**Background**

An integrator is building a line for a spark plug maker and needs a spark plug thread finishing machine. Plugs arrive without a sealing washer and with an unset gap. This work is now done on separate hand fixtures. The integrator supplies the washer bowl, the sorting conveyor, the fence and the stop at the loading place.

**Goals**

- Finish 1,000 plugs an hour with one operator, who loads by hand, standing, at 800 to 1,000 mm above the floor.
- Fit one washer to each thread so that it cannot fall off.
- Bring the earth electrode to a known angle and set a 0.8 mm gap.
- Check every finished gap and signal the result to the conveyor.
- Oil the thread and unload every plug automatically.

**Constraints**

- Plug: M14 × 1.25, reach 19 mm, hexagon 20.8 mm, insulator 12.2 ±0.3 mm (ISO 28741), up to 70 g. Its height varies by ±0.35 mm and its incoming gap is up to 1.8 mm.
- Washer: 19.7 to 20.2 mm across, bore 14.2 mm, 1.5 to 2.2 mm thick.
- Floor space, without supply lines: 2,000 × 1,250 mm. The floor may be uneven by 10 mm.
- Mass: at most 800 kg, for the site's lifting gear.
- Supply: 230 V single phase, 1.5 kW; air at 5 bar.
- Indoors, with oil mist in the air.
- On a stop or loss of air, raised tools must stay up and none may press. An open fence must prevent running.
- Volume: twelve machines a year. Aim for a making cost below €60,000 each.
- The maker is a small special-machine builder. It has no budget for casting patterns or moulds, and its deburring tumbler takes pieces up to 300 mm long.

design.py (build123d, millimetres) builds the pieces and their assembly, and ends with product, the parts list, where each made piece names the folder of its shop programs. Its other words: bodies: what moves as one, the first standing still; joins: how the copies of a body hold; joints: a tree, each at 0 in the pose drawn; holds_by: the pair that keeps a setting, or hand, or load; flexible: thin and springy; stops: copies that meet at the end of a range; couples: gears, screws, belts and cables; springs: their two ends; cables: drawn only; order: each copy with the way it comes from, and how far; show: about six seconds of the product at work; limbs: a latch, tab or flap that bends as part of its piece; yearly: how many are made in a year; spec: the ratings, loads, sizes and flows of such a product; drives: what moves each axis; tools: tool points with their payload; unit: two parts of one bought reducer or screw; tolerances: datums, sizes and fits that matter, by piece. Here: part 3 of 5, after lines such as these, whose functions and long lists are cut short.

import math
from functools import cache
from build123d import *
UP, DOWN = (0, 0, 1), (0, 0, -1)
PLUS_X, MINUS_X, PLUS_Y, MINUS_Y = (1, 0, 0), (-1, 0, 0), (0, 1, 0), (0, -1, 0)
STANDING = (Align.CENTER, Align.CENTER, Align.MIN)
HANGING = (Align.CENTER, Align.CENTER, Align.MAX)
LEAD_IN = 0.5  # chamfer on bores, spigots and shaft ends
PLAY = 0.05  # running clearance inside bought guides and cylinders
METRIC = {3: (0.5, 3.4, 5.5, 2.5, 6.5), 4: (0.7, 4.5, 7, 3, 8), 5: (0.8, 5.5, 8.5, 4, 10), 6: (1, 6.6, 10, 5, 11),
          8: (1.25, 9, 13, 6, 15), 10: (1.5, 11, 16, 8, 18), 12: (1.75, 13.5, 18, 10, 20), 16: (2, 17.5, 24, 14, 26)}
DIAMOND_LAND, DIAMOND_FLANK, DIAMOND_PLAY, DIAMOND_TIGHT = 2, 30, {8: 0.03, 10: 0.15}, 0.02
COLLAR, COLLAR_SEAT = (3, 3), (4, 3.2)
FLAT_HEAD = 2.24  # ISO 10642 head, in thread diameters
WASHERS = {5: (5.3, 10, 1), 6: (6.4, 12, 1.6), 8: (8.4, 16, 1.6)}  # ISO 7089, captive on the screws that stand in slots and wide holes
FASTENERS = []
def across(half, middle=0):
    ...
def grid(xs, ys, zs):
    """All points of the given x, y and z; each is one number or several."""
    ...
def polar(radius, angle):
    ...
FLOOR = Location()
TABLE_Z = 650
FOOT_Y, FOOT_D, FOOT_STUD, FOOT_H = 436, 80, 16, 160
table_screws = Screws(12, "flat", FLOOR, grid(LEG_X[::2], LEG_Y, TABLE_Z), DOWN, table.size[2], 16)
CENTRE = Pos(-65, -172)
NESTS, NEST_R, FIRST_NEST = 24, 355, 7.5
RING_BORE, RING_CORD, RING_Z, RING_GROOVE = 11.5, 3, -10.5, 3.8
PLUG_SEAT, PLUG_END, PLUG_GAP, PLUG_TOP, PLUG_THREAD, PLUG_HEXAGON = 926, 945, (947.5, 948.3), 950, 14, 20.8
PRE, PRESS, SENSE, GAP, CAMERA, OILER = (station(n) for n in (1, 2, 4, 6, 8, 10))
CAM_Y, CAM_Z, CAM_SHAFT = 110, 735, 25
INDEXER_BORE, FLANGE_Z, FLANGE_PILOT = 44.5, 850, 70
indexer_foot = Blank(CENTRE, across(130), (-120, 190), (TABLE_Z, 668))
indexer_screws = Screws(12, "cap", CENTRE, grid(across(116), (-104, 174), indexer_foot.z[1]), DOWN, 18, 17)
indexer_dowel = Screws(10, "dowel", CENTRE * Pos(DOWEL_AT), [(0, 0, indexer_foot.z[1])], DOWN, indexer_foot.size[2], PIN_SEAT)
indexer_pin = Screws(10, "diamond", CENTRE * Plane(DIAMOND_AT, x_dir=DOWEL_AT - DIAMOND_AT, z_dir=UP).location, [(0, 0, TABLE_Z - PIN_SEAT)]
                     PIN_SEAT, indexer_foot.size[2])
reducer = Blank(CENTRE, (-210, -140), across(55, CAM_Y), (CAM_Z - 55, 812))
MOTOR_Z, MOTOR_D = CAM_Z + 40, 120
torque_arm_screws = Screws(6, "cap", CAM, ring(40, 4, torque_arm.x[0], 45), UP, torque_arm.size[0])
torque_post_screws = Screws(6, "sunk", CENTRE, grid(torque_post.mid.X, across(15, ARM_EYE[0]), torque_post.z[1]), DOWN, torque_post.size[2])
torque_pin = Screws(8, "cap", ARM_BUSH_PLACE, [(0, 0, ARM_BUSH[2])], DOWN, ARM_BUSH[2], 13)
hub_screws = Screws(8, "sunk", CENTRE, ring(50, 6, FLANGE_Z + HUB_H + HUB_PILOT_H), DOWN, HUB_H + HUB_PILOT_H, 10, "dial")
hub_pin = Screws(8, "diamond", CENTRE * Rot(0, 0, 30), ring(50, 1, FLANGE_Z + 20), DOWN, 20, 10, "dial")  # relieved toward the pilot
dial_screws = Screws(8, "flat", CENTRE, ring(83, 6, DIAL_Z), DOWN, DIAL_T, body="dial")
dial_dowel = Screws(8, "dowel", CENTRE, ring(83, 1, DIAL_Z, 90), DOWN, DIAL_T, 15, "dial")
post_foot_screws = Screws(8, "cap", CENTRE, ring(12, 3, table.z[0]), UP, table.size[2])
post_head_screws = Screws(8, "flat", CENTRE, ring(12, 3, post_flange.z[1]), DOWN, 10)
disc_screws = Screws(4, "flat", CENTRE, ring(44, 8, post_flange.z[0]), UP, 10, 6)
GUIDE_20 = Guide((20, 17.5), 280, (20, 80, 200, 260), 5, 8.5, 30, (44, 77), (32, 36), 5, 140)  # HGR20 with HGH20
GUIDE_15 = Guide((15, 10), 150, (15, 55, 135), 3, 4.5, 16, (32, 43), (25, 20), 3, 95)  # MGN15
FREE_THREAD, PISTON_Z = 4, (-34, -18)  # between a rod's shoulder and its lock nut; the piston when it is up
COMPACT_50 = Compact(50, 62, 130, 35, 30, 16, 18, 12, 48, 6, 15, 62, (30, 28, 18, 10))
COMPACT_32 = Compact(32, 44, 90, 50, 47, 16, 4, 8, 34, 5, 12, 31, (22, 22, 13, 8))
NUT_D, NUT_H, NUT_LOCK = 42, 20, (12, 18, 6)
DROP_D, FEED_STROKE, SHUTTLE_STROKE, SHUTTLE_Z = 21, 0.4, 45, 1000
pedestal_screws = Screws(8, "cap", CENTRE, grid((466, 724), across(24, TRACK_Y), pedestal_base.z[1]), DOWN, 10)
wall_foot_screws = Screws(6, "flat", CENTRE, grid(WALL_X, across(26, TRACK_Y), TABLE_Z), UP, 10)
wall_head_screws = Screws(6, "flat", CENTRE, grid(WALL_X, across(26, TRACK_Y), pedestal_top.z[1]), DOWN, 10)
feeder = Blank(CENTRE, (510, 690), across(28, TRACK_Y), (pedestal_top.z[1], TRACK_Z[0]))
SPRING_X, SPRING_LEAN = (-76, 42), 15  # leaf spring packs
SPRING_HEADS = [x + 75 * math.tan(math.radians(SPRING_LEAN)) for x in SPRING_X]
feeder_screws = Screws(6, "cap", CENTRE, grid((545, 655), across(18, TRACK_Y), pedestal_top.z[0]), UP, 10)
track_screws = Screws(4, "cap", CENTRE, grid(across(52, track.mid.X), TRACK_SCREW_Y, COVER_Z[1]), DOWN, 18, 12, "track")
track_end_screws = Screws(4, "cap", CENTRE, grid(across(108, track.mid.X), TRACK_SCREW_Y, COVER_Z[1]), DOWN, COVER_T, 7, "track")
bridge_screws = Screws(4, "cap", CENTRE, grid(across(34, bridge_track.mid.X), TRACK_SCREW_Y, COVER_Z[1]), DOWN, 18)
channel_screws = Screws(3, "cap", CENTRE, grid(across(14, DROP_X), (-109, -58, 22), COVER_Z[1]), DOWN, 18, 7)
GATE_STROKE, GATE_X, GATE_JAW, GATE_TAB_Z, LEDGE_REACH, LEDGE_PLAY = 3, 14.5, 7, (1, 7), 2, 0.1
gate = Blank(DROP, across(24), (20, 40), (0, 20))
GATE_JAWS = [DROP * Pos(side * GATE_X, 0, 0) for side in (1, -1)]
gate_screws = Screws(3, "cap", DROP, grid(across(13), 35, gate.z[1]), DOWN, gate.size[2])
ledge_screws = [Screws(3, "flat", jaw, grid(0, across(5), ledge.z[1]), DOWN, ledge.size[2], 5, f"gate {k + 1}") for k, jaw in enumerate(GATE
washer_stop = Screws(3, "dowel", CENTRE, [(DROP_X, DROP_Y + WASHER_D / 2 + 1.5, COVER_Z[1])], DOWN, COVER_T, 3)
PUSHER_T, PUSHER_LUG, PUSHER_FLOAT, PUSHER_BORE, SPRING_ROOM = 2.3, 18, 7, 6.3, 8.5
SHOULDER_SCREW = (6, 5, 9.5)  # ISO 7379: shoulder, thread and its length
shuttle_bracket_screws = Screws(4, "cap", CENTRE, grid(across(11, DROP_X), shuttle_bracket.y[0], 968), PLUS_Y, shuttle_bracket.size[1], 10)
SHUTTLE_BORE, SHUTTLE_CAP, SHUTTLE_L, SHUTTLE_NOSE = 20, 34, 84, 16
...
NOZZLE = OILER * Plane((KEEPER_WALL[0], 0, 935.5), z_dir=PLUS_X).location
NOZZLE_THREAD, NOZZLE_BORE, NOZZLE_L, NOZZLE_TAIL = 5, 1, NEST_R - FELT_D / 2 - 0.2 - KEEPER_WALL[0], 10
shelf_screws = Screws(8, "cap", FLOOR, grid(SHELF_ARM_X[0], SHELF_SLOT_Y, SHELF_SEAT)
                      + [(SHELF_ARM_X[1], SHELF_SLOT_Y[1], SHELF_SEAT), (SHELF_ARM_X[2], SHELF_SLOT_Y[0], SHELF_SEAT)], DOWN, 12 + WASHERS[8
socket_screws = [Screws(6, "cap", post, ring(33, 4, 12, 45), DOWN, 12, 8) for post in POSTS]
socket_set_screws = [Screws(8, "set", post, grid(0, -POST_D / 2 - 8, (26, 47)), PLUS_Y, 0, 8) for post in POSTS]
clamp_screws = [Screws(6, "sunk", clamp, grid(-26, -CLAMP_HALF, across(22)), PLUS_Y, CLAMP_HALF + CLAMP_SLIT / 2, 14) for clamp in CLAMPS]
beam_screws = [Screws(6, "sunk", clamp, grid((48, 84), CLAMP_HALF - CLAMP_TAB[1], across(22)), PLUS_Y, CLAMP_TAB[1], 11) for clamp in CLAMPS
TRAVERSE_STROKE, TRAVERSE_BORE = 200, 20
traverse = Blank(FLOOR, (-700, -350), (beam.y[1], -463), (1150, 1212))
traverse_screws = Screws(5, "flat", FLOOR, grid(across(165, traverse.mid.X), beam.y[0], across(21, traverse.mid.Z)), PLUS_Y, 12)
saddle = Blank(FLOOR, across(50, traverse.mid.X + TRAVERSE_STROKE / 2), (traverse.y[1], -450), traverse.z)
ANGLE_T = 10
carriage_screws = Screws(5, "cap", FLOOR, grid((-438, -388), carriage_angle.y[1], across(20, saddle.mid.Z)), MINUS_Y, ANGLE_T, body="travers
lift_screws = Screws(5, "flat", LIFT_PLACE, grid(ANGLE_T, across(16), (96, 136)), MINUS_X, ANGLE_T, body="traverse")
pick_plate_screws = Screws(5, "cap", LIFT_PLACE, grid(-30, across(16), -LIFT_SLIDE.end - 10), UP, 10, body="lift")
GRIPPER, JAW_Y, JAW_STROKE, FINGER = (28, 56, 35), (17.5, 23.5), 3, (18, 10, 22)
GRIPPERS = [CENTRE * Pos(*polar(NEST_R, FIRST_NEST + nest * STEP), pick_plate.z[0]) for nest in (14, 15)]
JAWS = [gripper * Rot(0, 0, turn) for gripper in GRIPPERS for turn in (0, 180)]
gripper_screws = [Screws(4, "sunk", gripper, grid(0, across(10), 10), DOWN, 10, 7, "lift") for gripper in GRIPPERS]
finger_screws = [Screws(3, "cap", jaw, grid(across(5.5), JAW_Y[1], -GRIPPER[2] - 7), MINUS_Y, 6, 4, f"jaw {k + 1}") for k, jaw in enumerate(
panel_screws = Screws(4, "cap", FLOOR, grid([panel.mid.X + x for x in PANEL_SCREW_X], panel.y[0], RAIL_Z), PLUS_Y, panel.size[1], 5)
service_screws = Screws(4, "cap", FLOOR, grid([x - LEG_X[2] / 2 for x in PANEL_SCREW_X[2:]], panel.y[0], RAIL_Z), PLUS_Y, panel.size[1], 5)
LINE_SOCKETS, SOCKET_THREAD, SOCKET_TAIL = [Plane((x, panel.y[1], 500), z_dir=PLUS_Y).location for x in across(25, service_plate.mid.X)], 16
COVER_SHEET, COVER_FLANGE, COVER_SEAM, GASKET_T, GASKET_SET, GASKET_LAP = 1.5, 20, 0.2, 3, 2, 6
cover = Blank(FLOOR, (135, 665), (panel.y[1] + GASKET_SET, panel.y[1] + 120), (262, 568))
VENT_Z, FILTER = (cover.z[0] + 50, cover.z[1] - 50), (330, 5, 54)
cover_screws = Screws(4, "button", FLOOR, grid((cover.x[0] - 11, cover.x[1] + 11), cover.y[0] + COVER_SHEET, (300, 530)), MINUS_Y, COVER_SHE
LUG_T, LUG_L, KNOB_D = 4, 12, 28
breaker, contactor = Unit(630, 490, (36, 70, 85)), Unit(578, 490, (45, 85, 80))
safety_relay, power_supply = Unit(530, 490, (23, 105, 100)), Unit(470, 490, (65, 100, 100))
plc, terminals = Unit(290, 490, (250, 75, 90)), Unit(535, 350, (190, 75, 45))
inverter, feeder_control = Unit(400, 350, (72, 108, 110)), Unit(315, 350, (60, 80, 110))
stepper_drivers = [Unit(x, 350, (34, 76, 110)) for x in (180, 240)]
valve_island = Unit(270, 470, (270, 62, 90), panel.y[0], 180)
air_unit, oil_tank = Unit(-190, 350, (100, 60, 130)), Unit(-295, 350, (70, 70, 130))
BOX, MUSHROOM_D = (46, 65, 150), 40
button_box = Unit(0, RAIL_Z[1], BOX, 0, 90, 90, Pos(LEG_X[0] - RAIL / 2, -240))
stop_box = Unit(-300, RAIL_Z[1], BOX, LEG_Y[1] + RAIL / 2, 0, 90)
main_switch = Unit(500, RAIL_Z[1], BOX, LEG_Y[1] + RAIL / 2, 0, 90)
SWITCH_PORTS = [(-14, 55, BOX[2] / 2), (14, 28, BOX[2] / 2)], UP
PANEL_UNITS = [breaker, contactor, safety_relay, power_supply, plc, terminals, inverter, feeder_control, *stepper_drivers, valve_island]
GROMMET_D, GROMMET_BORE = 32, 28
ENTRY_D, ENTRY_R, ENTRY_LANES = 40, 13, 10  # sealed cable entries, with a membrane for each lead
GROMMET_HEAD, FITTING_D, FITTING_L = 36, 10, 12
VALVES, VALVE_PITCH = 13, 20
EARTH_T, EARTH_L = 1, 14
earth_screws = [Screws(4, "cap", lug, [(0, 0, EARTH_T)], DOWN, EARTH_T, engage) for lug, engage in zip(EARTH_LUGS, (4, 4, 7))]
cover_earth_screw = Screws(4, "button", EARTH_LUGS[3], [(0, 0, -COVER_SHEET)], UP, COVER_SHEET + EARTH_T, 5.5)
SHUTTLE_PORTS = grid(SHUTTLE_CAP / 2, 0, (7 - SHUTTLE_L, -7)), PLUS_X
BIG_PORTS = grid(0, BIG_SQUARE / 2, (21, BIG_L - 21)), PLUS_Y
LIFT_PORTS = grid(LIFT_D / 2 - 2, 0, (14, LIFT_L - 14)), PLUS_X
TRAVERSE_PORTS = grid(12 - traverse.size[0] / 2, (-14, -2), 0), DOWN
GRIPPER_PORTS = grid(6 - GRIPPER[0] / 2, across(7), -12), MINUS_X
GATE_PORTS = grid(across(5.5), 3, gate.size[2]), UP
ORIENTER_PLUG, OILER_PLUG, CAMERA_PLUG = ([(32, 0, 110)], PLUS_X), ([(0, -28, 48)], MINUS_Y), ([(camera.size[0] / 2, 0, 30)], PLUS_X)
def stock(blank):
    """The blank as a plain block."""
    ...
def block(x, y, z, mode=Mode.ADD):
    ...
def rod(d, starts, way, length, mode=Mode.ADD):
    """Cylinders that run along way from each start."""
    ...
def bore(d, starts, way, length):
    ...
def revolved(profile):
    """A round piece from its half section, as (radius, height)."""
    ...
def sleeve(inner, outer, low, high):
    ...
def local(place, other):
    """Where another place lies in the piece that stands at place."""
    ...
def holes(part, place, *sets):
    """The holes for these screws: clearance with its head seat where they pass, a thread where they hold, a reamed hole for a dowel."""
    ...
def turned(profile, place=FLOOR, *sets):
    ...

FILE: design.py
def make_control_cover():
    """A hat section whose top and floor are folded in over its sides. Sealer closes the seams and corners; it is left off"""
    (width, depth, height), t = cover.size, COVER_SHEET
    front, back, relief = depth / 2, -depth / 2, 2 * t + 1
    x, y = (width - t) / 2, front - t / 2
    with BuildPart() as part:
        for side_end, lid_end, behind_bend in ((relief, relief, False), (t + COVER_SEAM, 0, True)):
            with BuildSketch(Plane.XY.offset(side_end)):
                with BuildLine():
                    FilletPolyline((-x - COVER_FLANGE, back + t / 2), (-x, back + t / 2), (-x, y), (x, y), (x, back + t / 2),
                                   (x + COVER_FLANGE, back + t / 2), radius=1.5 * t)
                trace(line_width=t)
                if behind_bend:
                    with Locations((0, front)):
                        Rectangle(2 * width, 2 * relief, mode=Mode.SUBTRACT)
            extrude(amount=height - 2 * side_end)
            with BuildSketch(Plane.YZ.offset(lid_end - width / 2)):
                with BuildLine():
                    FilletPolyline((back, t / 2), (y, t / 2), (y, height - t / 2), (back, height - t / 2), radius=1.5 * t)
                trace(line_width=t)
                if behind_bend:
                    with Locations((front, height / 2)):
                        Rectangle(2 * relief, 2 * height, mode=Mode.SUBTRACT)
            extrude(amount=width - 2 * lid_end, dir=PLUS_X)
        with BuildSketch(Plane.XZ.offset(-front)):
            with Locations(*[(0, z - cover.z[0]) for z in VENT_Z]), GridLocations(16, 1, 20, 1):
                SlotOverall(40, 5, 90)  # vents, with filter mats behind them
        extrude(amount=t, mode=Mode.SUBTRACT)
        holes(part, cover.place, cover_screws, cover_earth_screw)
    return part.part


# ================================================================ bought parts
def hexagon(flats, low, high, mode=Mode.ADD):
    with BuildSketch(Plane.XY.offset(low)) as sketch:
        RegularPolygon(flats / 2, 6, major_radius=False)
    extrude(sketch.sketch, high - low, mode=mode)


@cache
def make_fastener(head, d, length):
    cap, key = METRIC[d][2:4]
    tip = [(0, -length), (0.4 * d, -length), (d / 2, 0.1 * d - length)]
    if head == "dowel":
        return turned([(0, 0), (0.4 * d, 0), (d / 2, 0.1 * d), (d / 2, length - 0.1 * d), (0.4 * d, length), (0, length)])
    crown, top = {"cap": ([(d / 2, 0), (cap / 2, 0), (cap / 2, 0.9 * d), (0.45 * cap, d)], d),
                  "flat": ([(d / 2, (1 - FLAT_HEAD) * d / 2), (FLAT_HEAD * d / 2, 0)], 0),
                  "button": ([(d / 2, 0), (0.9 * d, 0), (0.9 * d, 0.08 * d), (0.8 * d, 0.22 * d), (0.38 * d, 0.55 * d)], 0.55 * d),
                  "set": ([(d / 2, 0)], 0)}[head]
    with BuildPart() as part:
        revolved(tip + crown + [(0, top)])
        hexagon({"cap": key, "set": d / 2}.get(head, 0.6 * d), top - (0.55 if head == "cap" else 0.4) * d, top, Mode.SUBTRACT)
    return part.part


def make_diamond_pin(s):
    r, flank = (s.d - DIAMOND_PLAY[s.d]) / 2, math.tan(math.radians(DIAMOND_FLANK))
    waist = DIAMOND_LAND / 2 + flank * math.sqrt(r ** 2 - (DIAMOND_LAND / 2) ** 2)
    shank, collar, seat = (s.d + DIAMOND_TIGHT) / 2, (s.d + COLLAR[0]) / 2, COLLAR_SEAT[1] - s.grip
    with BuildPart() as part:
        revolved([(0, 0), (shank - LEAD_IN, 0), (shank, -LEAD_IN), (shank, seat), (collar, seat), (collar, seat - COLLAR[1]), (r, seat - COLLAR[1]),
                  (r, 2 - s.length), (r - 1, -s.length), (0, -s.length)])
        with BuildSketch(Plane.XY.offset(seat - COLLAR[1])):
            Circle(s.d)
            Polygon((waist, 0), (0, waist / flank), (-waist, 0), (0, -waist / flank), align=None, mode=Mode.SUBTRACT)
        extrude(amount=-s.length, mode=Mode.SUBTRACT)
    return part.part


def make_levelling_foot():
    with BuildPart() as part:
        revolved([(0, 0), (FOOT_D / 2, 0), (FOOT_D / 2, 8), (FOOT_D / 2 - 3, 11), (18, 19), (16, 25), (FOOT_STUD / 2, 25), (FOOT_STUD / 2, FOOT_H), (0, FOOT_H)])
        hexagon(22, 25, 38)
    return part.part


def make_nut(d, flats, height):
    with BuildPart() as part:
        hexagon(flats, 0, height)
        bore(d, [(0, 0, 0)], UP, height)
    return part.part


def make_indexer_housing():
    cam = (0, CAM_Y, CAM_Z - TABLE_Z)
    with BuildPart() as part:
        block(indexer_foot.x, indexer_foot.y, (0, indexer_foot.size[2]))
        Cylinder(105, 180, align=STANDING)
        block(across(95), (0, 182), (0, 150))
        block(across(79), (20, 168), (45, 138), Mode.SUBTRACT)
        for d, z, length in ((184, 45, 93), (110, 22, 23), (46, 0, 22), (150, 138, 21), (125, 159, 21)):
            bore(d, [(0, 0, z)], UP, length)
        bore(52, [(-95, *cam[1:])], PLUS_X, 190)
        rod(24, [(0, -100, 75)], MINUS_Y, 10)  # oil sight glass
        holes(part, CENTRE * Pos(0, 0, TABLE_Z), indexer_screws, indexer_dowel, indexer_pin)
    return part.part


def make_indexer_turret():
    r, top = INDEXER_BORE / 2, FLANGE_Z - CAM_Z
    with BuildPart() as part:
        revolved([(r, -62), (35 - PLAY, -62), (35 - PLAY, -43 + PLAY), (42, -43 + PLAY), (42, -23), (70, -23), (70, 23), (56, 30), (56, 54 - PLAY),
                  (50 - PLAY, 54 - PLAY), (50 - PLAY, 98), (75, 98), (75, top), (FLANGE_PILOT / 2 - 0.02, top), (FLANGE_PILOT / 2 - 0.02, top + 5), (r, top + 5)])
        with PolarLocations(76, NESTS, FIRST_NEST):
            Cylinder(7, 16, rotation=(0, 90, 0))  # cam followers
        holes(part, CENTRE * Pos(0, 0, CAM_Z), hub_screws, hub_pin)
    return part.part


def make_indexer_cam():
    r = CAM_SHAFT / 2 - PLAY
    with BuildPart() as part:
        with BuildSketch(Plane.XZ):
            with BuildLine():
                ThreePointArc((34.5, -40), (24.5, 0), (34.5, 40))
                Polyline((34.5, 40), (19, 40), (19, 52), (15, 52), (15, 79 - PLAY), (r, 79 - PLAY), (r, 135), (0, 135), (0, -208), (r, -208),
                         (r, PLAY - 79), (15, PLAY - 79), (15, -52), (19, -52), (19, -40), (34.5, -40))
            make_face()
        revolve(axis=Axis.Z)
        block(across(4), (10, 15.5), (-200, -150))  # key
        rod(40, [(0, 0, 118)], UP, 6)
        block(across(8), (0, 25), (118, 124))  # flag for the cycle switch
    return part.part


def make_indexer_cover():
    return turned([(20, 0), (42, 0), (42, 9), (41, 10), (20, 10)])


def make_cycle_switch():
    with BuildPart() as part:
        revolved([(30, 10), (34, 10), (34, 44), (32, 46), (0, 46), (0, 43), (30, 43)])  # the can guards the flag
        rod(12, [(0, 27, 26)], PLUS_Y, 45)
    return part.part


def make_gear_motor():
    r = reducer
    shaft, worm = r.at(r.x[0], CAM_Y, CAM_Z), r.at(r.mid.X, r.y[0], MOTOR_Z)
    with BuildPart() as part:
        stock(r)
        fillet(part.edges().filter_by(Axis.X).group_by(Axis.Z)[-1], 20)
        rod(60, [shaft], MINUS_X, 4)  # cap and collar cover the shaft
        rod(80, [shaft + Vector(r.size[0], 0, 0)], PLUS_X, 34)
        bore(40 + 2 * PLAY, [shaft - Vector(1, 0, 0)], PLUS_X, 2 * r.size[0])
        bore(70, [shaft + Vector(24, 0, 0)], PLUS_X, 22)
        rod(90, [worm], MINUS_Y, 20)
        rod(MOTOR_D, [worm - Vector(0, 20, 0)], MINUS_Y, 160)
        rod(MOTOR_D - 10, [worm - Vector(0, 180, 0)], MINUS_Y, 55)  # brake and fan cowl
        block((-85, -50), across(35, worm.Y - 75), across(32, worm.Z))  # terminal box
        holes(part, r.place, torque_arm_screws)
    return part.part


def make_worm_wheel():
    with BuildPart() as part:
        revolved([(CAM_SHAFT / 2, 0), (20, 0), (20, 24 + PLAY), (34, 24 + PLAY), (34, 46 - PLAY), (20, 46 - PLAY), (20, 70), (CAM_SHAFT / 2, 70)])
        block(across(4), (0, 15.8), (0, 70), Mode.SUBTRACT)
    return part.part


def make_feeder_base():
    with BuildPart() as part:
        block(across(90), across(28), (0, 52))
        block((70, 90), across(28), (52, 76))  # counterweight
        block((-20, 22), across(20), (52, 108))  # magnet
        rod(36, [(-8, 0, 88)], MINUS_X, 18)
        with Locations(*[Pos(x, 0, 45) * Rot(0, SPRING_LEAN, 0) for x in SPRING_X]):
            Box(4, 40, 77, align=STANDING)
        for x in SPRING_HEADS:
            block(across(6, x), across(20), (116, 128 - PLAY))
        holes(part, feeder.place, feeder_screws)
    return part.part


def make_feeder_top():
    with BuildPart() as part:
        block(across(85), across(25), (122, feeder.size[2]))
        block((-38, -28), across(18), (72, 122))  # armature
        for x in SPRING_HEADS:
            block(across(6 + FEED_STROKE, x), across(20 + PLAY), (122, 128), Mode.SUBTRACT)
        holes(part, feeder.place, track_screws)
    return part.part


def make_guide_rail(g, place, screws):
    (width, height), groove = g.rail, 0.7 * g.rail[1]
    with BuildPart() as part:
        block((-height, 0), across(width / 2), (0, g.length))
        for side in (-1, 1):
            block(across(1.5, -groove), across(1.5, side * width / 2), (0, g.length), Mode.SUBTRACT)
        bore(METRIC[g.screw][1], [(0, 0, g.rest)], MINUS_X, height)  # the hole under the carriage stays empty
        holes(part, place, screws)
    return part.part


def make_guide_block(g, place, screws):
    (width, height), groove, z = g.rail, 0.7 * g.rail[1], across(g.block[1] / 2, g.rest)
    with BuildPart() as part:
        block((-g.height, -4), across(g.block[0] / 2), z)
        block((-height - PLAY, 0), across(width / 2 + PLAY), z, Mode.SUBTRACT)
        for side in (-1, 1):
            block(across(1.5 - PLAY, -groove), across(1.5 - PLAY, side * width / 2), z)
        for seat in screws.seats:
            bore(g.tap, [local(place, seat * Pos(0, 0, -screws.grip))], PLUS_X, g.tap + 2)
    return part.part


def fittings(ports, way):
    rod(FITTING_D, ports, way, FITTING_L)


def piston(d, rod_d, centres, low, high, tip):
    rod(d - 2 * PLAY, [(x, y, low) for x, y in centres], UP, high - low)
    rod(rod_d - 2 * PLAY, [(x, y, tip) for x, y in centres], UP, low - tip)


def make_slide_body(s, place, screws):
    with BuildPart() as part:
        block((-s.depth, 0), across(s.width / 2), (0, s.length))
        block((-s.depth - 5, -s.depth), across(s.width / 5), (0, s.length))  # ball rail
        bore(s.bore, [(x, y, 10) for x, y in s.pistons], UP, s.stroke + 10)
        bore(s.bore / 2, [(x, y, 0) for x, y in s.pistons], UP, 10)
        fittings(*s.ports)
        holes(part, place, screws)
    return part.part


def make_slide_table(s, place, screws):
    with BuildPart() as part:
        block((-s.height, -s.depth - PLAY), across(s.width / 2), (0, s.length))
        block((-s.depth - 5 - PLAY, 0), across(s.width / 5 + PLAY), (0, s.length), Mode.SUBTRACT)
        block((-s.height, -2), across(s.width / 2), (-s.end, 0))
        piston(s.bore, s.bore / 2, s.pistons, s.stroke + 10, s.stroke + 20, 0)
        bore(6, grid(-s.height, across(s.width / 2 - 9), (9, s.length - 9)), PLUS_X, 6)
        for seat in screws.seats:
            bore(screws.d, [local(place, seat * Pos(0, 0, -screws.grip))], UP, s.end)
    return part.part


def make_compact_body(c, place, screws):
    with BuildPart() as part:
        Box(c.square, c.square, c.length, align=HANGING)
        chamfer(part.edges().filter_by(Axis.Z), 3)
        with Locations((0, 0, -c.length / 2), Pos(0, 0, -c.length / 2) * Rot(0, 0, 90)), GridLocations(c.square / 4, c.square, 2, 2):
            Box(4, 6, c.length, mode=Mode.SUBTRACT)  # grooves for the reed switches
        bore(c.bore, [(0, 0, PISTON_Z[1])], DOWN, c.full + PISTON_Z[1] - PISTON_Z[0])
        bore(c.rod, [(0, 0, 0)], DOWN, c.length)
        fittings(*c.ports)
        holes(part, place, screws)
    return part.part


def make_compact_rod(c):
    with BuildPart() as part:
        piston(c.bore, c.rod, [(0, 0)], *PISTON_Z, c.shoulder)
        rod(c.thread, [(0, 0, c.shoulder)], DOWN, c.shoulder - c.tip)
        rod(c.rod - 2 * PLAY, [(0, 0, PISTON_Z[1])], UP, c.full - PISTON_Z[1])
        rod(12, [(0, 0, c.full)], UP, c.nut_z + c.tail - c.full)
    return part.part


def make_compact_joint(c):
    """A floating joint with its stud below, and its socket above."""
    r, stud, case = c.joint_d / 2, 1.5 * c.thread, c.joint_l - c.joint_grip
    with BuildPart() as part:
        revolved([(0, -stud), (c.thread / 2, -stud), (c.thread / 2, 0), (r - 1, 0), (r, 1), (r, case - 1), (r - 3, case + 1), (0, case + 1)])
        hexagon(c.joint_flats, case, c.joint_l)
        bore(c.thread, [(0, 0, c.joint_l)], DOWN, c.joint_grip + 3)
    return part.part


def make_joint_nut(c):
    return make_nut(c.thread, c.joint_flats, c.lock)


def make_stroke_nut():
    with BuildPart() as part:
        revolved([(6, 0), (NUT_D / 2, 0), (NUT_D / 2, NUT_H - 7), (NUT_D / 2 - 3, NUT_H - 5), (6, NUT_H - 5)])
        hexagon(24, NUT_H - 5, NUT_H)
        bore(12, [(0, 0, 0)], UP, NUT_H)
    return part.part


def make_big_cylinder():
    corners = grid(across(BIG_PATTERN / 2), across(BIG_PATTERN / 2), 0)
    with BuildPart() as part:
        for z in ((0, 42), (BIG_L - 42, BIG_L)):
            block(across(BIG_SQUARE / 2), across(BIG_SQUARE / 2), z)
        chamfer(part.edges().filter_by(Axis.Z), 4)
        Cylinder(BIG_BORE / 2 + 3.5, BIG_L, align=STANDING)
        rod(18, corners, UP, BIG_L)  # tie rod lobes
        rod(BIG_BOSS, [(0, 0, 0)], DOWN, 38)
        bore(BIG_BORE, [(0, 0, 52)], UP, PRESS_STROKE + 30)
        bore(BIG_ROD, [(0, 0, -38)], UP, 98)
        bore(12, [(x, y, BIG_L) for x, y, _ in corners], DOWN, 14)
        with BuildSketch(Plane.XY.offset(BIG_L)):
            RectangleRounded(96, 64, 6)
            RectangleRounded(64, 96, 6)
            Circle(BIG_BOSS / 2 - 3, mode=Mode.SUBTRACT)
            Rectangle(96, 6, mode=Mode.SUBTRACT)
            Rectangle(6, 96, mode=Mode.SUBTRACT)
        extrude(amount=-8, mode=Mode.SUBTRACT)  # pockets of the cast end cap
        fittings(*BIG_PORTS)
        holes(part, BIG_CYLINDER, big_cylinder_screws)
    return part.part


def make_big_piston():
    with BuildPart() as part:
        piston(BIG_BORE, BIG_ROD, [(0, 0)], 52 + PRESS_STROKE, 82 + PRESS_STROKE, BIG_ROD_END + BIG_THREAD)
        rod(20, [(0, 0, BIG_ROD_END)], UP, BIG_THREAD)
    return part.part


def make_floating_joint():
    with BuildPart() as part:
        revolved([(0, -JOINT_STUD), (8, -JOINT_STUD), (8, 0), (20, 0), (22, 2), (22, 38), (14, 44), (0, 44)])
        hexagon(30, 44, JOINT_L)
        bore(20, [(0, 0, JOINT_L)], DOWN, JOINT_NUT + 3)
    return part.part


def make_shuttle_cylinder():
    with BuildPart() as part:
        for z in ((-SHUTTLE_L, 14 - SHUTTLE_L), (-14, 0)):
            block(across(SHUTTLE_CAP / 2), across(SHUTTLE_CAP / 2), z)
        chamfer(part.edges().filter_by(Axis.Z), 2)
        rod(SHUTTLE_BORE + 6, [(0, 0, 0)], DOWN, SHUTTLE_L)
        rod(4, grid(across(12), across(12), 0), DOWN, SHUTTLE_L + 3)  # tie rods
        rod(16, [(0, 0, 0)], UP, SHUTTLE_NOSE)
        bore(SHUTTLE_BORE, [(0, 0, -14)], DOWN, SHUTTLE_STROKE + 10)
        bore(SHUTTLE_ROD_D, [(0, 0, -14)], UP, 14 + SHUTTLE_NOSE)
        fittings(*SHUTTLE_PORTS)
    return part.part


def make_shuttle_rod():
    back = -24 - SHUTTLE_STROKE
    with BuildPart() as part:
        rod(SHUTTLE_BORE - 2 * PLAY, [(0, 0, back)], UP, 10)
        rod(SHUTTLE_ROD_D - 2 * PLAY, [(0, 0, back)], UP, SHUTTLE_ROD - back)
        bore(SHOULDER_SCREW[1], [(0, 0, SHUTTLE_ROD)], DOWN, SHOULDER_SCREW[2] + 2)
    return part.part


def make_shoulder_screw():
    (d, thread_d, thread_l), length = SHOULDER_SCREW, PUSHER_FLOAT + PUSHER_LUG
    with BuildPart() as part:
        revolved([(0, -thread_l), (thread_d / 2, -thread_l), (thread_d / 2, 0), (d / 2, 0), (d / 2, length), (5, length), (5, length + 4.5), (0, length + 4.5)])
        hexagon(3, length + 2, length + 4.5, Mode.SUBTRACT)
    return part.part


def make_gate_body():
    face = -gate.size[1] / 2
    with BuildPart() as part:
        stock(gate)
        for side in (-1, 1):
            x = (side * (GATE_X - GATE_JAW / 2), side * (GATE_X + GATE_JAW / 2 + GATE_STROKE))
            block(x, (face, face + 4), (4, 10), Mode.SUBTRACT)
            block(x, (face + 4, face + 9), (2, 12), Mode.SUBTRACT)
        fittings(*GATE_PORTS)
        holes(part, gate.place, gate_screws)
    return part.part


def make_gate_jaw():
    x, face = across(GATE_JAW / 2), gate.y[0]
    with BuildPart() as part:
        block(x, (-9, face - 1), GATE_TAB_Z)
        block(x, (face - 5, face + 5), (4 + PLAY, 10 - PLAY))
        block(x, (face + 4 + PLAY, face + 9 - PLAY), (2 + PLAY, 12 - PLAY))
        holes(part, GATE_JAWS[0], ledge_screws[0])
    return part.part


def make_linear_bush():
    length, width, thick = BUSH_FLANGE
    with BuildPart() as part:
        with BuildSketch():
            Circle(length / 2)
            Rectangle(length, width, mode=Mode.INTERSECT)
        extrude(amount=thick)
        rod(BUSH_D - 0.02, [(0, 0, 0)], DOWN, BUSH_L - thick)
        bore(ROD_D + PLAY, [(0, 0, thick)], DOWN, BUSH_L)
        holes(part, BUSHES[0], bush_screws[0])
    return part.part


def make_nest_ring():
    with BuildPart() as part:
        Torus((RING_BORE + RING_CORD) / 2, RING_CORD / 2)
    return part.part


def make_oil_nozzle():
    with BuildPart() as part:
        rod(NOZZLE_THREAD, [(0, 0, 0)], UP, KEEPER_WALL[1] - KEEPER_WALL[0])
        revolved([(0, -NOZZLE_TAIL), (1.5, -NOZZLE_TAIL), (1.5, NOZZLE_L - 0.7), (0.8, NOZZLE_L), (0, NOZZLE_L)])
        hexagon(7, -4, 0)
        bore(NOZZLE_BORE, [(0, 0, -NOZZLE_TAIL)], UP, NOZZLE_TAIL + NOZZLE_L)
    return part.part


def make_lift_cylinder():
    with BuildPart() as part:
        revolved([(8, 0), (LIFT_D / 2, 0), (LIFT_D / 2, 28), (27.5, 28), (27.5, LIFT_L - 28), (LIFT_D / 2, LIFT_L - 28), (LIFT_D / 2, LIFT_L), (0, LIFT_L),
                  (0, 55 + OILER_STROKE), (25, 55 + OILER_STROKE), (25, 30), (8, 30)])
        with BuildSketch(Plane.XY.offset(LIFT_L)):
            Circle(LIFT_D / 2 - 4)
            Circle(8, mode=Mode.SUBTRACT)
            Rectangle(LIFT_D, 5, mode=Mode.SUBTRACT)
            Rectangle(5, LIFT_D, mode=Mode.SUBTRACT)
        extrude(amount=-5, mode=Mode.SUBTRACT)
        fittings(*LIFT_PORTS)
        holes(part, OILER_CYLINDER, oiler_cylinder_screws)
    return part.part


def make_lift_rod():
    shoulder = oiler_shelf.z[1] - OILER_Z
    with BuildPart() as part:
        piston(50, 16, [(0, 0)], 30, 55, shoulder)
        rod(12, [(0, 0, shoulder)], DOWN, 12)
    return part.part


def motor_room(length):
    """Bore of a motor: the shaft's way through the flange and the rotor's room."""
    bore(SPINDLE_D + 2 * PLAY, [(0, 0, -2)], UP, length - 2)
    bore(30, [(0, 0, 14)], UP, 30)


def make_orienter_motor():
    with BuildPart() as part:
        Box(60, 60, 45, align=STANDING)  # gear head
        chamfer(part.edges().filter_by(Axis.Z), 4)
        revolved([(0, 45), (34, 45), (34, 162), (31, 165), (4, 165), (4, 162), (0, 162)])
        rod(MOTOR_PILOT, [(0, 0, 0)], DOWN, 2)
        motor_room(60)
        fittings(*ORIENTER_PLUG)
        holes(part, orienter.motor, orienter.motor_screws)
    return part.part


def make_oiler_motor():
    with BuildPart() as part:
        Box(57, 57, 60, align=STANDING)
        chamfer(part.edges().filter_by(Axis.Z), 5)
        rod(MOTOR_PILOT, [(0, 0, 0)], DOWN, 2)
        motor_room(54)
        bore(12, [(0, 0, 60)], DOWN, 2)
        fittings(*OILER_PLUG)
        holes(part, oiler.motor, oiler.motor_screws)
    return part.part


def make_rotor():
    with BuildPart() as part:
        rod(SPINDLE_D, [(0, 0, PULLEY_Z[0])], UP, 50 - PULLEY_Z[0])
        rod(29, [(0, 0, 14 + PLAY)], UP, 30 - 2 * PLAY)
    return part.part


def make_pulley():
    r, top = PULLEY_D / 2, PULLEY_Z[1] - PULLEY_Z[0]
    return turned([(SPINDLE_D / 2, 0), (r - 1, 0), (r - 1, PULLEY_HUB), (r + 3, PULLEY_HUB), (r + 3, PULLEY_HUB + 1), (r, PULLEY_HUB + 1), (r, top - 1),
                   (r + 3, top - 1), (r + 3, top), (SPINDLE_D / 2, top)], oiler.pulleys[0], oiler.pulley_screws[0])

def make_belt(head):
    with BuildPart() as part:
        with BuildSketch(Plane.XY.offset(BELT_Z[0])):
            with Locations((head.distance / 2, 0)):
                SlotCenterToCenter(head.distance, PULLEY_D + 2 * BELT_T)
                SlotCenterToCenter(head.distance, PULLEY_D, mode=Mode.SUBTRACT)
        extrude(amount=BELT_Z[1] - BELT_Z[0])
    return part.part


def make_traverse_body():
    (length, depth, height), half = traverse.size, TRAVERSE_STROKE / 2 + 50
    with BuildPart() as part:
        stock(traverse)
        bore(TRAVERSE_BORE, [(-half, 3, height / 2)], PLUS_X, 2 * half)
        block(across(half), (0, depth), across(3, height / 2), Mode.SUBTRACT)
        for y in (-9, 0, 9):
            block(across(half), across(2, y), (height - 2, height), Mode.SUBTRACT)  # switch grooves
        rod(12, [(-length / 2, 0, 46)], MINUS_X, 32)  # shock absorbers
        rod(12, [(length / 2, 0, 46)], PLUS_X, 32)
        fittings(*TRAVERSE_PORTS)
        holes(part, traverse.place, traverse_screws)
    return part.part


def make_traverse_saddle():
    length, depth, height = saddle.size
    axis = traverse.mid.Y + 3 - saddle.mid.Y
    with BuildPart() as part:
        block(across(length / 2), (PLAY - depth / 2, depth / 2), (0, height))
        block(across(length / 2), (axis, 0), across(3 - PLAY, height / 2))
        rod(TRAVERSE_BORE - 2 * PLAY, [(-length / 2, axis, height / 2)], PLUS_X, length)
        for seat in carriage_screws.seats:
            bore(carriage_screws.d, [local(saddle.place, seat)], MINUS_Y, ANGLE_T + 12)
    return part.part


def make_gripper_body():
    with BuildPart() as part:
        Box(*GRIPPER, align=HANGING)
        for side in (-1, 1):
            y = (side * (JAW_Y[0] - JAW_STROKE), side * JAW_Y[1])
            block(across(9), y, (4 - GRIPPER[2], 9 - GRIPPER[2]), Mode.SUBTRACT)
            block(across(5), y, (-GRIPPER[2], 4 - GRIPPER[2]), Mode.SUBTRACT)
        fittings(*GRIPPER_PORTS)
        holes(part, GRIPPERS[0], gripper_screws[0])
    return part.part


def make_gripper_jaw():
    low = -GRIPPER[2]
    with BuildPart() as part:
        block(across(9 - PLAY), JAW_Y, (low + 4 + PLAY, low + 9 - PLAY))
        block(across(5 - PLAY), JAW_Y, (low - 1, low + 5))
        block(across(9), JAW_Y, (low - 13, low - 1))
        holes(part, JAWS[0], finger_screws[0])
    return part.part


def make_camera():
    lens = camera.at(camera.x[0], 0, PLUG_GAP[0] - 4)
    with BuildPart() as part:
        stock(camera)
        chamfer(part.edges().filter_by(Axis.Z), 2)
        rod(26, [lens], MINUS_X, 16)
        block((lens.X - 28, lens.X - 16), across(23), across(16, lens.Z))  # ring light
        bore(20, [lens - Vector(28, 0, 0)], PLUS_X, 8)
        fittings(*CAMERA_PLUG)
        holes(part, camera.place, camera_screws)
    return part.part


def make_fibre_sensor():
    with BuildPart() as part:
        stock(fibre_sensor)
        rod(6, [(0, 0, fibre_sensor.size[2] / 2)], PLUS_X, 40)
        holes(part, fibre_sensor.place, fibre_sensor_screws)
    return part.part


def make_washer_probe():
    return turned([(0, 0), (PROBE_D / 2, 0), (PROBE_D / 2, 56), (7.5, 56), (7.5, 74), (0, 74)])


def valve_block(blank, screws, flange):
    """A small valve on its flange."""
    length, width, height = blank.size
    with BuildPart() as part:
        Box(length, width, flange, align=STANDING)
        Box(length, width / 2, height - 6, align=STANDING)
        rod(FITTING_D, grid(across(length / 4), 0, 0), UP, height)
        holes(part, blank.place, screws)
    return part.part


def make_unit(unit, kind="case"):
    width, depth, height = unit.size
    with BuildPart() as part:
        block(across(min(width / 2, 12)), (0, LUG_T), across(height / 2 + LUG_L))
        if kind == "switch":
            block(across(width / 2), (0, depth), across(height / 2))
            rod(KNOB_D, [(0, depth, 0)], PLUS_Y, 6)
            block(across(4), (depth, depth + 22), across(KNOB_D / 2 - 1))  # handle
            rod(13, SWITCH_PORTS[0], UP, FITTING_L)  # glands
        elif kind == "case":
            block(across(width / 2), (0, 0.7 * depth), across(height / 2))
            block(across(width / 2), (0, depth), across(0.3 * height))
            count = int(width // 12)
            bore(4, grid([(k - (count - 1) / 2) * 12 for k in range(count)], 0.7 * depth, across(0.4 * height)), MINUS_Y, 4)  # terminal screws
        elif kind == "valves":
            block(across(width / 2), (0, 25), across(height / 2))
            with Locations((0, depth / 2, 0)), GridLocations(VALVE_PITCH, 1, VALVES, 1):
                Box(VALVE_PITCH - 2, depth, 0.8 * height)
        elif kind == "bowls":
            block(across(width / 2), (0, depth), (0.1 * height, height / 2))
            block(across(12), (0, LUG_T), across(height / 2))
            count = int(width // 45)
            rod(min(width / count, depth) - 12, grid([(k - (count - 1) / 2) * 50 for k in range(count)], depth / 2 + 3, -0.45 * height), UP, 0.6 * height)
        else:
            block(across(width / 2), (0, depth), across(height / 2))
            stop = -45 if kind == "buttons" else 0
            rod(22, [(0, depth, stop)], PLUS_Y, 13)
            rod(MUSHROOM_D, [(0, depth + 13, stop)], PLUS_Y, 12)
            if kind == "buttons":
                rod(28, grid(0, depth, (18, 54)), PLUS_Y, 8)  # reset and start, each sunk in its collar
                bore(22, grid(0, depth + 8, (18, 54)), MINUS_Y, 3)
        holes(part, unit.place, unit.screws)
    return part.part


def make_earth_lug():
    with BuildPart() as part:
        Cylinder(4, EARTH_T, align=STANDING)
        block((0, EARTH_L), across(2), (0, EARTH_T))
        block((6, EARTH_L), across(2), (0, 4))  # crimp barrel
        bore(4.3, [(0, 0, 0)], UP, EARTH_T)
    return part.part


def make_grommet():
    r = GROMMET_D / 2 + 0.2  # it is pushed in tight
    return turned([(GROMMET_BORE / 2, -14), (r - 1, -14), (r, -12), (r, 0), (GROMMET_HEAD / 2, 0), (GROMMET_HEAD / 2, 2), (GROMMET_BORE / 2, 2)])


def entry_lane(k):
    """Where a lead passes a cable entry; the last lane is its middle."""
    return polar(ENTRY_R, (k + 0.5) * 360 / ENTRY_LANES) if k < ENTRY_LANES else (0, 0)


def make_cable_entry():
    r = ENTRY_D / 2 + 0.2  # it is pushed in tight
    with BuildPart() as part:
        revolved([(0, -8), (r - 1, -8), (r, -6), (r, 0), (r + 3, 0), (r + 3, 3), (0, 3)])
        bore(6, [(*entry_lane(k), 3) for k in range(ENTRY_LANES)], DOWN, 11)  # the membranes close on thinner leads too
        bore(8, [(0, 0, 3)], DOWN, 11)
    return part.part


def make_filter_mat():
    with BuildPart() as part:
        Box(*FILTER)
    return part.part


def make_line_socket():
    with BuildPart() as part:
        rod(SOCKET_THREAD, [(0, 0, 0)], DOWN, SOCKET_TAIL)
        hexagon(19, 0, 4)
        rod(14, [(0, 0, 4)], UP, 10)
        bore(11, [(0, 0, 14)], DOWN, 8)
    return part.part


def make_gland():
    with BuildPart() as part:
        revolved([(0, -8), (6, -8), (6, 5.5), (8.35, 5.5), (8.35, 17), (6, 22), (0, 22)])
        hexagon(15, 0, 3.5)
        bore(7, [(0, 0, -8)], UP, 30)
    return part.part


# ================================================================ the product's description
STEEL, ALUMINIUM, STAINLESS, C45 = "mild steel S235", "aluminium 6061-T6", "stainless steel 304", "steel C45"
TOOL_STEEL, CASE_STEEL, HARD_STAINLESS, BRASS = "tool steel O1", "case-hardening steel 16MnCr5", "stainless steel 420", "brass C360"
INDEXER = "globoidal cam index gearbox, size 110, 24 stops, with cycle switch 24 V"
GEAR_MOTOR = "brake motor 230 V 250 W with hollow-shaft worm drive 15:1 and torque limiter, set to 10 N m"  # 150 N m at the dial
FEEDER = "linear vibrating feeder, electromagnetic actuator 230 V 30 W"
SHUTTLE_CYLINDER = "tie-rod air cylinder 20 x 45 with reed switches"
CYLINDER_32, CYLINDER_50 = (f"adjustable compact air cylinder {size} with reed switches" for size in ("32 x 50", "50 x 35"))
CYLINDER_100, ROUND_CYLINDER = "air cylinder ISO 15552 100 x 40 with reed switches", "round air cylinder 50 x 40 with reed switches"
SLIDE_25, SLIDE_16, SLIDE_16_SHORT = (f"air slide table cylinder {size} with reed switches" for size in ("25 x 40", "16 x 60", "16 x 20"))
RODLESS, AIR_GRIPPER = "guided rodless air cylinder 20 x 200 with shock absorbers and reed switches", "parallel gripper, air cylinder 16, with reed switches"
GATE_GRIPPER = "flat parallel gripper, air cylinder 8, with reed switches"
SMALL_GUIDE, BIG_GUIDE = "linear ball guide MGN15, rail 150", "linear ball guide HGH20, rail 280"
STEPPER = "stepper motor NEMA 23, 1.2 N m, flange tapped M4, shaft 8 x 31, 24 V 30 W"
GEARED_STEPPER = "round stepper motor, 0.7 N m, with 3:1 gear head, NEMA 23 flange tapped M4, 24 V 40 W"
FASTENER_KINDS = {s.piece: s.bought for s in FASTENERS if s.head != "diamond"}


def copies(piece, places):
    return [place * piece for place in places]


def fasteners(name):
    """Every copy of one size of screw or dowel."""
    return [seat * Pos(0, 0, -s.reach if s.head == "dowel" else -s.sink) * make_fastener(s.head.replace("sunk", "cap"), s.d, s.length)
            for s in FASTENERS if s.piece == name for seat in s.seats]


def washers(d, seats):
    bore_d, outer, thick = WASHERS[d]
    return copies(turned(sleeve(bore_d, outer, 0, thick)), [seat * Pos(0, 0, -thick) for seat in seats])


def made(name, material, finish):
    return {"folder": name.lower().replace("-", "_").replace(" ", "_"), "material": material, "finish": finish}


def bought(what, finish, grams, material, threads=()):
    return {"bought": what, "finish": finish, "grams": grams, "material": material, **({"threads": list(threads)} if threads else {})}


def xyz(vector):
    return [round(v, 4) for v in vector]


def thread(d, pitch, start, end, male=False):
    return {"male": male, "d": d, "pitch": pitch, "from": xyz(start), "to": xyz(end)}


def tapped(place, s):
    """The threads that these screws find in the bought unit at place."""
    return [thread(s.d, s.pitch, *(local(place, seat * Pos(0, 0, -depth)) for depth in (s.grip, s.reach + 1.5 * s.pitch))) for seat in s.seats]


def rod_threads(c):
    return [thread(c.thread, METRIC[c.thread][0], (0, 0, c.shoulder), (0, 0, c.tip), True),
            thread(12, 1.25, (0, 0, c.full), (0, 0, c.nut_z + c.tail), True)]


def joint_threads(c):
    pitch = METRIC[c.thread][0]
    return [thread(c.thread, pitch, (0, 0, 0), (0, 0, -1.5 * c.thread), True), thread(c.thread, pitch, (0, 0, c.joint_l), (0, 0, c.joint_l - c.joint_grip - 3))]


def planned(blank, frames, d, pitch, depth):
    """The threads in a plate that a bought part is screwed into, each along -z of its frame."""
    return {"threads": [thread(d, pitch, local(blank.place, frame), local(blank.place, frame * Pos(0, 0, -depth))) for frame in frames]}


def spring(copy, place, length, low_body, high_body):
    return {"copy": copy, "from": [low_body, point(place, 0, 0, 0)], "to": [high_body, point(place, 0, 0, length)]}


def point(frame, x, y, z):
    return xyz((frame * Pos(x, y, z)).position)


def heading(frame, way):
    return xyz((frame * Pos(way)).position - frame.position)


def named(piece, *numbers):
    return [f"{piece}-{n}" for n in numbers]


def every(piece, count):
    return named(piece, *range(1, count + 1))


def put(names, way=UP, frame=FLOOR, travel=60):
    return {"put": [names] if isinstance(names, str) else names, "from": heading(frame, way), "travel": travel}


def fix(*sets):
    return [put(s.copies, UP, s.seats[0], s.reach + (20 if s.head == "set" else 3)) for s in sets]


def group(name, *steps):
    return {"group": name, "steps": list(steps)}


def slide(name, on, frame, way, stroke, moves=None):
    return {"name": name, "type": "slide", "on": on, "moves": moves or name, "at": xyz(frame.position), "axis": heading(frame, way), "range": list(stroke)}


def hinge(name, on, frame):
    return {"name": name, "type": "hinge", "on": on, "moves": name, "at": xyz(frame.position), "axis": heading(frame, UP)}


def spindle_steps(head, n):
    """Bearings on the spindle, the spindle in its block, the block on its carriage plate."""
    lower, upper = ([f"Bearing inner ring-{k}", f"Bearing outer ring-{k}"] for k in (2 * n - 1, 2 * n))
    return [put(f"Spindle-{n}"), put(lower, DOWN), put(f"Bearing spacer-{n}"), put(upper), put(f"Spindle block-{n}"),
            put(f"{('Orienter', 'Oiler')[n - 1]} carriage-1", DOWN), *fix(head.block_screws)]


def belt_steps(head, n):
    name = ("Orienter", "Oiler")[n - 1]
    return [put([f"{name} motor-1", f"{name} rotor-1"], travel=350), *fix(head.motor_screws), put(named("Pulley", 2 * n - 1, 2 * n), DOWN),
            *fix(*head.pulley_screws),
            {"put": [f"{name} belt-1"], "in_place": "wound"}]  # the closed belt goes on with the pulleys, and the motor is then pushed out


INDEXER_PARTS = ["Indexer housing-1", "Indexer turret-1", "Indexer cam-1", "Indexer main bearing-1", "Indexer lower bearing-1", "Indexer output seal-1",
                 *every("Indexer input bearing", 2), *every("Indexer cover", 2), *every("Indexer input seal", 2), "Cycle switch-1"]
ORDER = [
    # frame, controls, table
    put(every("Foot plate", 6)), put(every("Leg", 6)), put(every("Leg cap", 6)),
    put([*named("Long rail", 1, 3), *named("Panel rail", 1, 3), *named("Cross rail", 1, 2, 4)], travel=450), put(every("Gusset", 8), travel=400),
    put([*named("Long rail", 2, 4), *named("Panel rail", 2, 4), "Button rail-1", *named("Cross rail", 3, 5)]), put(every("Shelf arm", 3), MINUS_Y),
    put(every("Levelling foot", 6), DOWN), put(every("Lock nut", 6)),
    group("controls", put("Panel-1"), put(every("Cable entry", 3), MINUS_Y), put("Gland-1", MINUS_Y),
          put(["Breaker-1", "Contactor-1", "Safety relay-1", "Power supply-1", "PLC-1", "Terminal strip-1", "Inverter-1", "Feeder controller-1",
               *every("Stepper driver", 2)], PLUS_Y),
          put("Valve island-1", MINUS_Y), put("Earth lug-1", PLUS_Y),
          *fix(*[unit.screws for unit in PANEL_UNITS], earth_screws[0])),
    put("@controls", MINUS_Y, travel=200), {"put": panel_screws.copies, "path": [[0, -100, 0], [0, 0, 450]]},
    group("services", put("Service plate-1"), put(["Air unit-1", "Oil tank-1", *every("Line socket", 2)], PLUS_Y), *fix(air_unit.screws, oil_tank.screws)),
    put("@services", MINUS_Y, travel=200), {"put": service_screws.copies, "path": [[0, -100, 0], [0, 0, 450]]},
    group("cover", put("Control cover-1"), put(every("Filter mat", 2), MINUS_Y, travel=130),
          put("Earth lug-4", MINUS_Y), *fix(cover_earth_screw), put("Earth nut-1", MINUS_Y)),
    put("Cover gasket-1", PLUS_Y, travel=150), put("@cover", PLUS_Y, travel=150), *fix(cover_screws), put("Button box-1", MINUS_X),
    put(["Stop box-1", "Main switch-1"], PLUS_Y), put("Earth lug-2", PLUS_X), *fix(button_box.screws, stop_box.screws, main_switch.screws, earth_screws[1]),
    put("Table-1"), *fix(table_screws), put("Earth lug-3", DOWN), *fix(earth_screws[2]), put(named("Grommet", 1, 2, 3, 4, 5, 7, 8, 9)),
    # dial
    *fix(indexer_dowel), put(indexer_pin.copies), put(INDEXER_PARTS), *fix(indexer_screws),
    group("torque arm", put("Torque arm-1"), put("Arm bush-1", MINUS_X)),
    group("gear motor", put(["Gear motor-1", "Worm wheel-1"]), put("@torque arm", MINUS_X), *fix(torque_arm_screws)),
    put("@gear motor", MINUS_X, travel=110), put("Torque post-1", MINUS_X), *fix(torque_pin, torque_post_screws),
    group("hub", put("Hub-1"), *fix(dial_dowel), put(hub_pin.copies, DOWN)), put("@hub"), *fix(hub_screws),
    group("dial", put("Dial-1"), put(every("Nest", NESTS)), put(every("Nest ring", NESTS))), put("@dial"), *fix(dial_screws),
    group("inner disc", put("Centre post-1"), put("Post flange-1"), *fix(post_head_screws), put("Inner disc-1"), *fix(disc_screws)),
    put("@inner disc", travel=280), *fix(post_foot_screws),
    # tooling on the inner disc
    group("gauge", put("Blade base-1"), put("Sector-1", DOWN), *fix(sector_screws), put("Curved guide-1"), *fix(guide_screws),
          put(["Blade slide-1", "Blade table-1"]), *fix(blade_slide_screws), put("Blade holder-1"), put(every("Washer M5", 2), PLUS_X, GAP, 20),
          *fix(blade_holder_screws),
          put("Gauge blade-1"), put("Blade clamp-1"), *fix(blade_screws), put(every("Blade post", 2)), *fix(blade_post_screws),
          put(every("Tie bar", 2)), *fix(tie_bar_screws)),
    put("@gauge"), *fix(blade_base_screws), put(["Blade valve-1", "Sensor stand-1"]), *fix(blade_valve_screws, sensor_stand_screws),
    group("sensor", put("Sensor bar-1"), put("Fibre sensor-1", MINUS_X, SENSE)), put("@sensor"), *fix(sensor_bar_screws, fibre_sensor_screws),
    put("Probe stand-1"), *fix(probe_stand_screws), put("Washer probe-1", MINUS_X, SIGHT), put("Probe nut-1", PLUS_X, SIGHT, 32),
    put("Probe stand-2"), *fix(nest_stand_screws), put("Washer probe-2", MINUS_X, NEST_SIGHT), put("Probe nut-2", PLUS_X, NEST_SIGHT, 32),
    group("keeper", put("Keeper-1"), put("Oil nozzle-1", DOWN, NOZZLE)), put("@keeper"), *fix(keeper_screws),
    # gap press
    group("gap cylinder", put("Gap shelf-1"), put(["Lift cylinder-2", "Lift rod-2"], DOWN, travel=120), *fix(gap_cylinder_screws),
          put("Stroke nut-3", travel=70), put("Stroke lock nut-3", travel=50), put("Joint nut M12-2", DOWN)),
    group("gap anvil", put("Anvil bracket-1"), put("Anvil shim-3"), put("Anvil-3"), *fix(anvil_screws[2])),
    group("gap ram", put("Gap ram-1"), put("Gap spring-1", DOWN), put("Gap punch-1", DOWN), *fix(gap_pin), put("Lift joint-2")),
    group("gap press", put("Gap base-1"), put("Gap wall-1"), put("Gap side-1", PLUS_X, GAP, 260), *fix(gap_foot_screws, gap_wall_screws),
          put("@gap anvil", MINUS_X, GAP), *fix(anvil_bracket_screws), put(["Small rail-3", "Small block-3"], PLUS_Y, GAP), *fix(gap_rail_screws),
          put("@gap ram", PLUS_Y, GAP), *fix(gap_ram_screws), put("Gap shelf-2", PLUS_Y, GAP),
          put("@gap cylinder", travel=260), *fix(gap_shelf_screws)),
    put("@gap press", PLUS_X, GAP, 90), *fix(gap_base_screws, gap_dowels), put("Grommet-6"),
    put(every("Tie arm", 2), travel=170), *fix(*tie_screws, *tie_end_screws),
    # final press
    group("press stand", put("Press base-1"), put(every("Press riser", 2)), *fix(press_riser_dowels, press_riser_screws)),
    put("@press stand"), *fix(press_base_screws, press_dowels),
    group("press bed", put("Press bed-1"), put("Anvil shim-2"), put("Anvil-2"), *fix(anvil_screws[1])),
    put("@press bed", PLUS_X, PRESS, 300), *fix(press_bed_dowels, press_bed_screws),
    group("press", put("Press foot-1"), put("Press column-1"), put("Press rib-1"), put("Press head-1"),
          put(["Press rail-1", "Press block-1"], MINUS_X, PRESS), *fix(press_rail_screws),
          put(["Press cylinder-1", "Press piston-1"], travel=140), *fix(big_cylinder_screws), put("Rod nut-1", DOWN), put("Floating joint-1", DOWN),
          put("Ram-1", DOWN, travel=350), *fix(ram_screws), put("Staking punch-1", DOWN), *fix(press_shank_screw)),
    put("@press"), *[{"put": [name], "path": [[0, 0, 50], heading(PRESS, (0, side * 60, 0))]}
                     for name, side in zip(press_foot_dowels.copies + press_foot_screws.copies, (-1, 1) * 3)],
    # pre-press
    group("pre-press stand", put("Pre-press base-1"), put(every("Pre-press riser", 2)), *fix(pre_riser_dowels, pre_riser_screws)),
    put("@pre-press stand"), *fix(pre_base_screws, pre_dowels),
    group("pre-press slide", put(["Pre-press slide-1", "Pre-press table-1"]), put("Punch holder-1", DOWN), *fix(punch_holder_screws),
          put("Punch-1", DOWN), *fix(pre_shank_screw)),
    group("pre-press", put("Pre-press bed-1"), put("Anvil shim-1"), put(["Anvil-1", "Pre-press column-1"]), put("Pre-press rib-1"),
          *fix(anvil_screws[0], pre_column_dowels, pre_column_screws, pre_rib_foot_screw, pre_rib_screws),
          put("@pre-press slide", MINUS_X, PRE), *fix(pre_slide_screws)),
    put("@pre-press", PLUS_X, PRE, 300), *fix(pre_bed_dowels, pre_bed_screws),
    # orienter
    group("orienter spindle", *spindle_steps(orienter, 1)),
    group("dog cup", put("Dog cup-1"), *fix(dog_pin)),
    group("orienter cylinder", put(["Lift cylinder-1", "Lift rod-1"]), put("Joint nut M12-1", DOWN)),
    group("orienter head", put("Orienter wall-1"), put(["Small rail-2", "Small block-2"], PLUS_Y), *fix(orienter_rail_screws),
          put("@orienter spindle", PLUS_Y), *fix(orienter_block_screws), put("Lift joint-1"), put("@orienter cylinder", travel=240),
          put("Orienter top-1", travel=120), *fix(orienter_top_screws, orienter_cylinder_screws), put("Stroke nut-2", travel=70), put("Stroke lock nut-2", travel=50),
          *belt_steps(orienter, 1), put("@dog cup", DOWN), *fix(cross_pin), put("Orienter arm-1", MINUS_X), *fix(orienter_wall_screws)),
    group("orienter column", put("Orienter base-1"), put("Orienter column-1"), *fix(orienter_column_screws)),
    put("@orienter column"), *fix(orienter_base_screws, orienter_dowels), put("@orienter head", travel=400), *fix(orienter_arm_screws),
    # washer feed
    group("deck", put("Deck-1"), put(["Placer cylinder-1", "Placer rod-1"], DOWN, travel=80), *fix(placer_cylinder_screws), put("Stroke nut-1"),
          put("Stroke lock nut-1"), put("Joint nut M8-1", DOWN)),
    group("gate", put(["Gate body-1", *every("Gate jaw", 2)]), put(every("Ledge", 2)), *fix(*ledge_screws)),
    group("channel cover", put("Channel cover-1"), *fix(washer_stop)),
    group("pusher", put("Pusher-1"), put("Light spring-1", MINUS_Y)),

    group("pilot", put("Pilot-1"), put("Light spring-2"), put("Placer pin-1"), *fix(pilot_pin)),
    group("placer", put("Placer base-1"), put("Placer stand-1"), *fix(placer_stand_screws), put(["Small rail-1", "Small block-1"], MINUS_X),
          *fix(placer_rail_screws), put("Slider-1", MINUS_X), *fix(slider_screws), put("Placer joint-1"), put("@deck", travel=220), *fix(deck_screws),
          put("Channel-1"), put("@gate"), *fix(gate_screws), put("@pusher"), put("@channel cover"),
          *fix(channel_screws), put("Fixed track-1"), put(every("Fixed cover", 2)), *fix(bridge_screws), put("Shuttle bracket-1", MINUS_Y),
          *fix(shuttle_bracket_screws), put(["Shuttle cylinder-1", "Shuttle rod-1"], MINUS_Y), put("Washer M5-3"),
          {"put": ["Shoulder screw-1"], "path": [[0, 40, 0], [0, 0, 60]]}, put("@pilot"), put("Placer arm-1"),
          *fix(placer_arm_screws, placer_pin_screw)),
    put("@placer", travel=400), *fix(placer_dowels, placer_base_screws),
    group("pedestal", put("Pedestal base-1"), put(every("Pedestal wall", 2)), *fix(wall_foot_screws)),
    put("@pedestal", MINUS_Y, travel=150), *fix(pedestal_screws),
    group("feeder", put("Pedestal top-1"), put(["Feeder base-1", "Feeder top-1"]), *fix(feeder_screws)),
    put("@feeder", MINUS_Y, travel=120), *fix(wall_head_screws), put("Track-1"), put(every("Track cover", 2)), *fix(track_screws, track_end_screws),
    # camera
    group("camera head", put("Camera seat-1"), put("Camera-1"), *fix(camera_screws)),
    group("camera stand", put("Camera base-1"), put("Camera stand-1"), put("Camera rib-1"), *fix(camera_foot_screws, camera_rib_screw)),
    put("@camera stand"), put(every("Washer M6", 2)), *fix(camera_base_screws), put("@camera head"), *fix(camera_seat_screws),
    # oiler
    put("Oiler sole-1"), *fix(oiler_sole_screws),
    group("oiler stand", put("Oiler base-1"), put(every("Oiler post", 2)), *fix(oiler_foot_screws)), put("@oiler stand"), *fix(oiler_dowels, oiler_base_screws),
    group("oiler shelf", put("Oiler shelf-1"), put(every("Linear bush", 2)), put("Oil valve-1"), *fix(oil_valve_screws, *bush_screws),
          put("Hood front-1", MINUS_X, OILER), put("Hood side-1", PLUS_Y, OILER), put("Hood side-2", MINUS_Y, OILER),
          *fix(hood_front_screws, *hood_screws)),
    put("@oiler shelf"), put(every("Post washer", 2)), *fix(oiler_head_screws),
    group("oiler head", *spindle_steps(oiler, 2), *belt_steps(oiler, 2), put("Felt cup-1", DOWN), *fix(felt_cup_screw), put("Felt ring-1", DOWN),
          put(every("Guide rod", 2), DOWN), *fix(rod_screws), put(["Oiler cylinder-1", "Oiler rod-1"], travel=100), *fix(oiler_cylinder_screws)),
    put("@oiler head", travel=120),
    # unloader
    put("Shelf-1"), put(every("Washer M8", 4)), *fix(shelf_screws), put(every("Socket", 2)), *fix(*socket_screws),
    put(every("Post", 2), travel=80), *fix(*socket_set_screws),
    *[group(f"gripper {n}", put([f"Gripper body-{n}", *named("Gripper jaw", 2 * n - 1, 2 * n)]), put(named("Finger", 2 * n - 1, 2 * n), DOWN),
            *fix(*finger_screws[2 * n - 2:2 * n])) for n in (1, 2)],
    group("pick head", put("Carriage angle-1"), put(["Unloader slide-1", "Unloader table-1"], PLUS_Y), *fix(lift_screws), put("Pick plate-1", DOWN),
          *fix(pick_plate_screws), put("@gripper 1", DOWN), put("@gripper 2", DOWN), *fix(*gripper_screws)),
    group("gantry", put("Beam-1"), put(["Traverse body-1", "Traverse saddle-1"], PLUS_Y), *fix(traverse_screws), put(every("Post clamp", 2), MINUS_Y),
          *fix(*beam_screws), put("@pick head", PLUS_Y, travel=100), *fix(carriage_screws)),
    put("@gantry", travel=300), *fix(*clamp_screws),
]

BODIES = {
    "frame": [],
    "dial": ["Indexer turret-1", "Hub-1", "Dial-1", *every("Nest", NESTS), *every("Nest ring", NESTS)],
    "cam": ["Indexer cam-1", "Worm wheel-1"],
    "track": ["Feeder top-1", "Track-1", *every("Track cover", 2)],
    "shuttle": ["Shuttle rod-1", "Washer M5-3", "Shoulder screw-1", "Light spring-1"],
    "pusher": ["Pusher-1"],
    **{f"gate {n}": [f"Gate jaw-{n}", f"Ledge-{n}"] for n in (1, 2)},
    "placer": ["Placer rod-1", "Stroke nut-1", "Stroke lock nut-1", "Placer joint-1", "Joint nut M8-1", "Small block-1",
               "Slider-1", "Placer arm-1", "Placer pin-1", "Light spring-2"],
    "pilot": ["Pilot-1"],
    "pre-press": ["Pre-press table-1", "Punch holder-1", "Punch-1"],
    "press": ["Press piston-1", "Rod nut-1", "Floating joint-1", "Press block-1", "Ram-1", "Staking punch-1"],
    "orienter carriage": ["Lift rod-1", "Stroke nut-2", "Stroke lock nut-2", "Lift joint-1", "Joint nut M12-1", "Small block-2",
                          "Spindle block-1", "Orienter carriage-1", "Orienter motor-1", "Orienter belt-1",
                          *named("Bearing outer ring", 1, 2), "Bearing spacer-1"],
    "orienter spindle": ["Spindle-1", "Pulley-1", *named("Bearing inner ring", 1, 2)],
    "dog cup": ["Dog cup-1"],
    "orienter rotor": ["Orienter rotor-1", "Pulley-2"],
    "blade": ["Blade table-1", "Blade holder-1", "Gauge blade-1", "Blade clamp-1", *every("Washer M5", 2)],
    "gap press": ["Lift rod-2", "Stroke nut-3", "Stroke lock nut-3", "Lift joint-2", "Joint nut M12-2", "Small block-3", "Gap ram-1", "Gap spring-1"],
    "gap punch": ["Gap punch-1"],
    "oiler carriage": ["Oiler cylinder-1", "Oiler carriage-1", "Spindle block-2", "Oiler motor-1", "Oiler belt-1", *every("Guide rod", 2),
                       *named("Bearing outer ring", 3, 4), "Bearing spacer-2"],
    "oiler spindle": ["Spindle-2", "Pulley-3", "Felt cup-1", "Felt ring-1", *named("Bearing inner ring", 3, 4)],
    "oiler rotor": ["Oiler rotor-1", "Pulley-4"],
    "traverse": ["Traverse saddle-1", "Carriage angle-1", "Unloader slide-1"],
    "lift": ["Unloader table-1", "Pick plate-1", *every("Gripper body", 2)],
    **{f"jaw {n}": [f"Gripper jaw-{n}", f"Finger-{n}"] for n in (1, 2, 3, 4)},
}
for screws in FASTENERS:
    BODIES[screws.body] += screws.copies
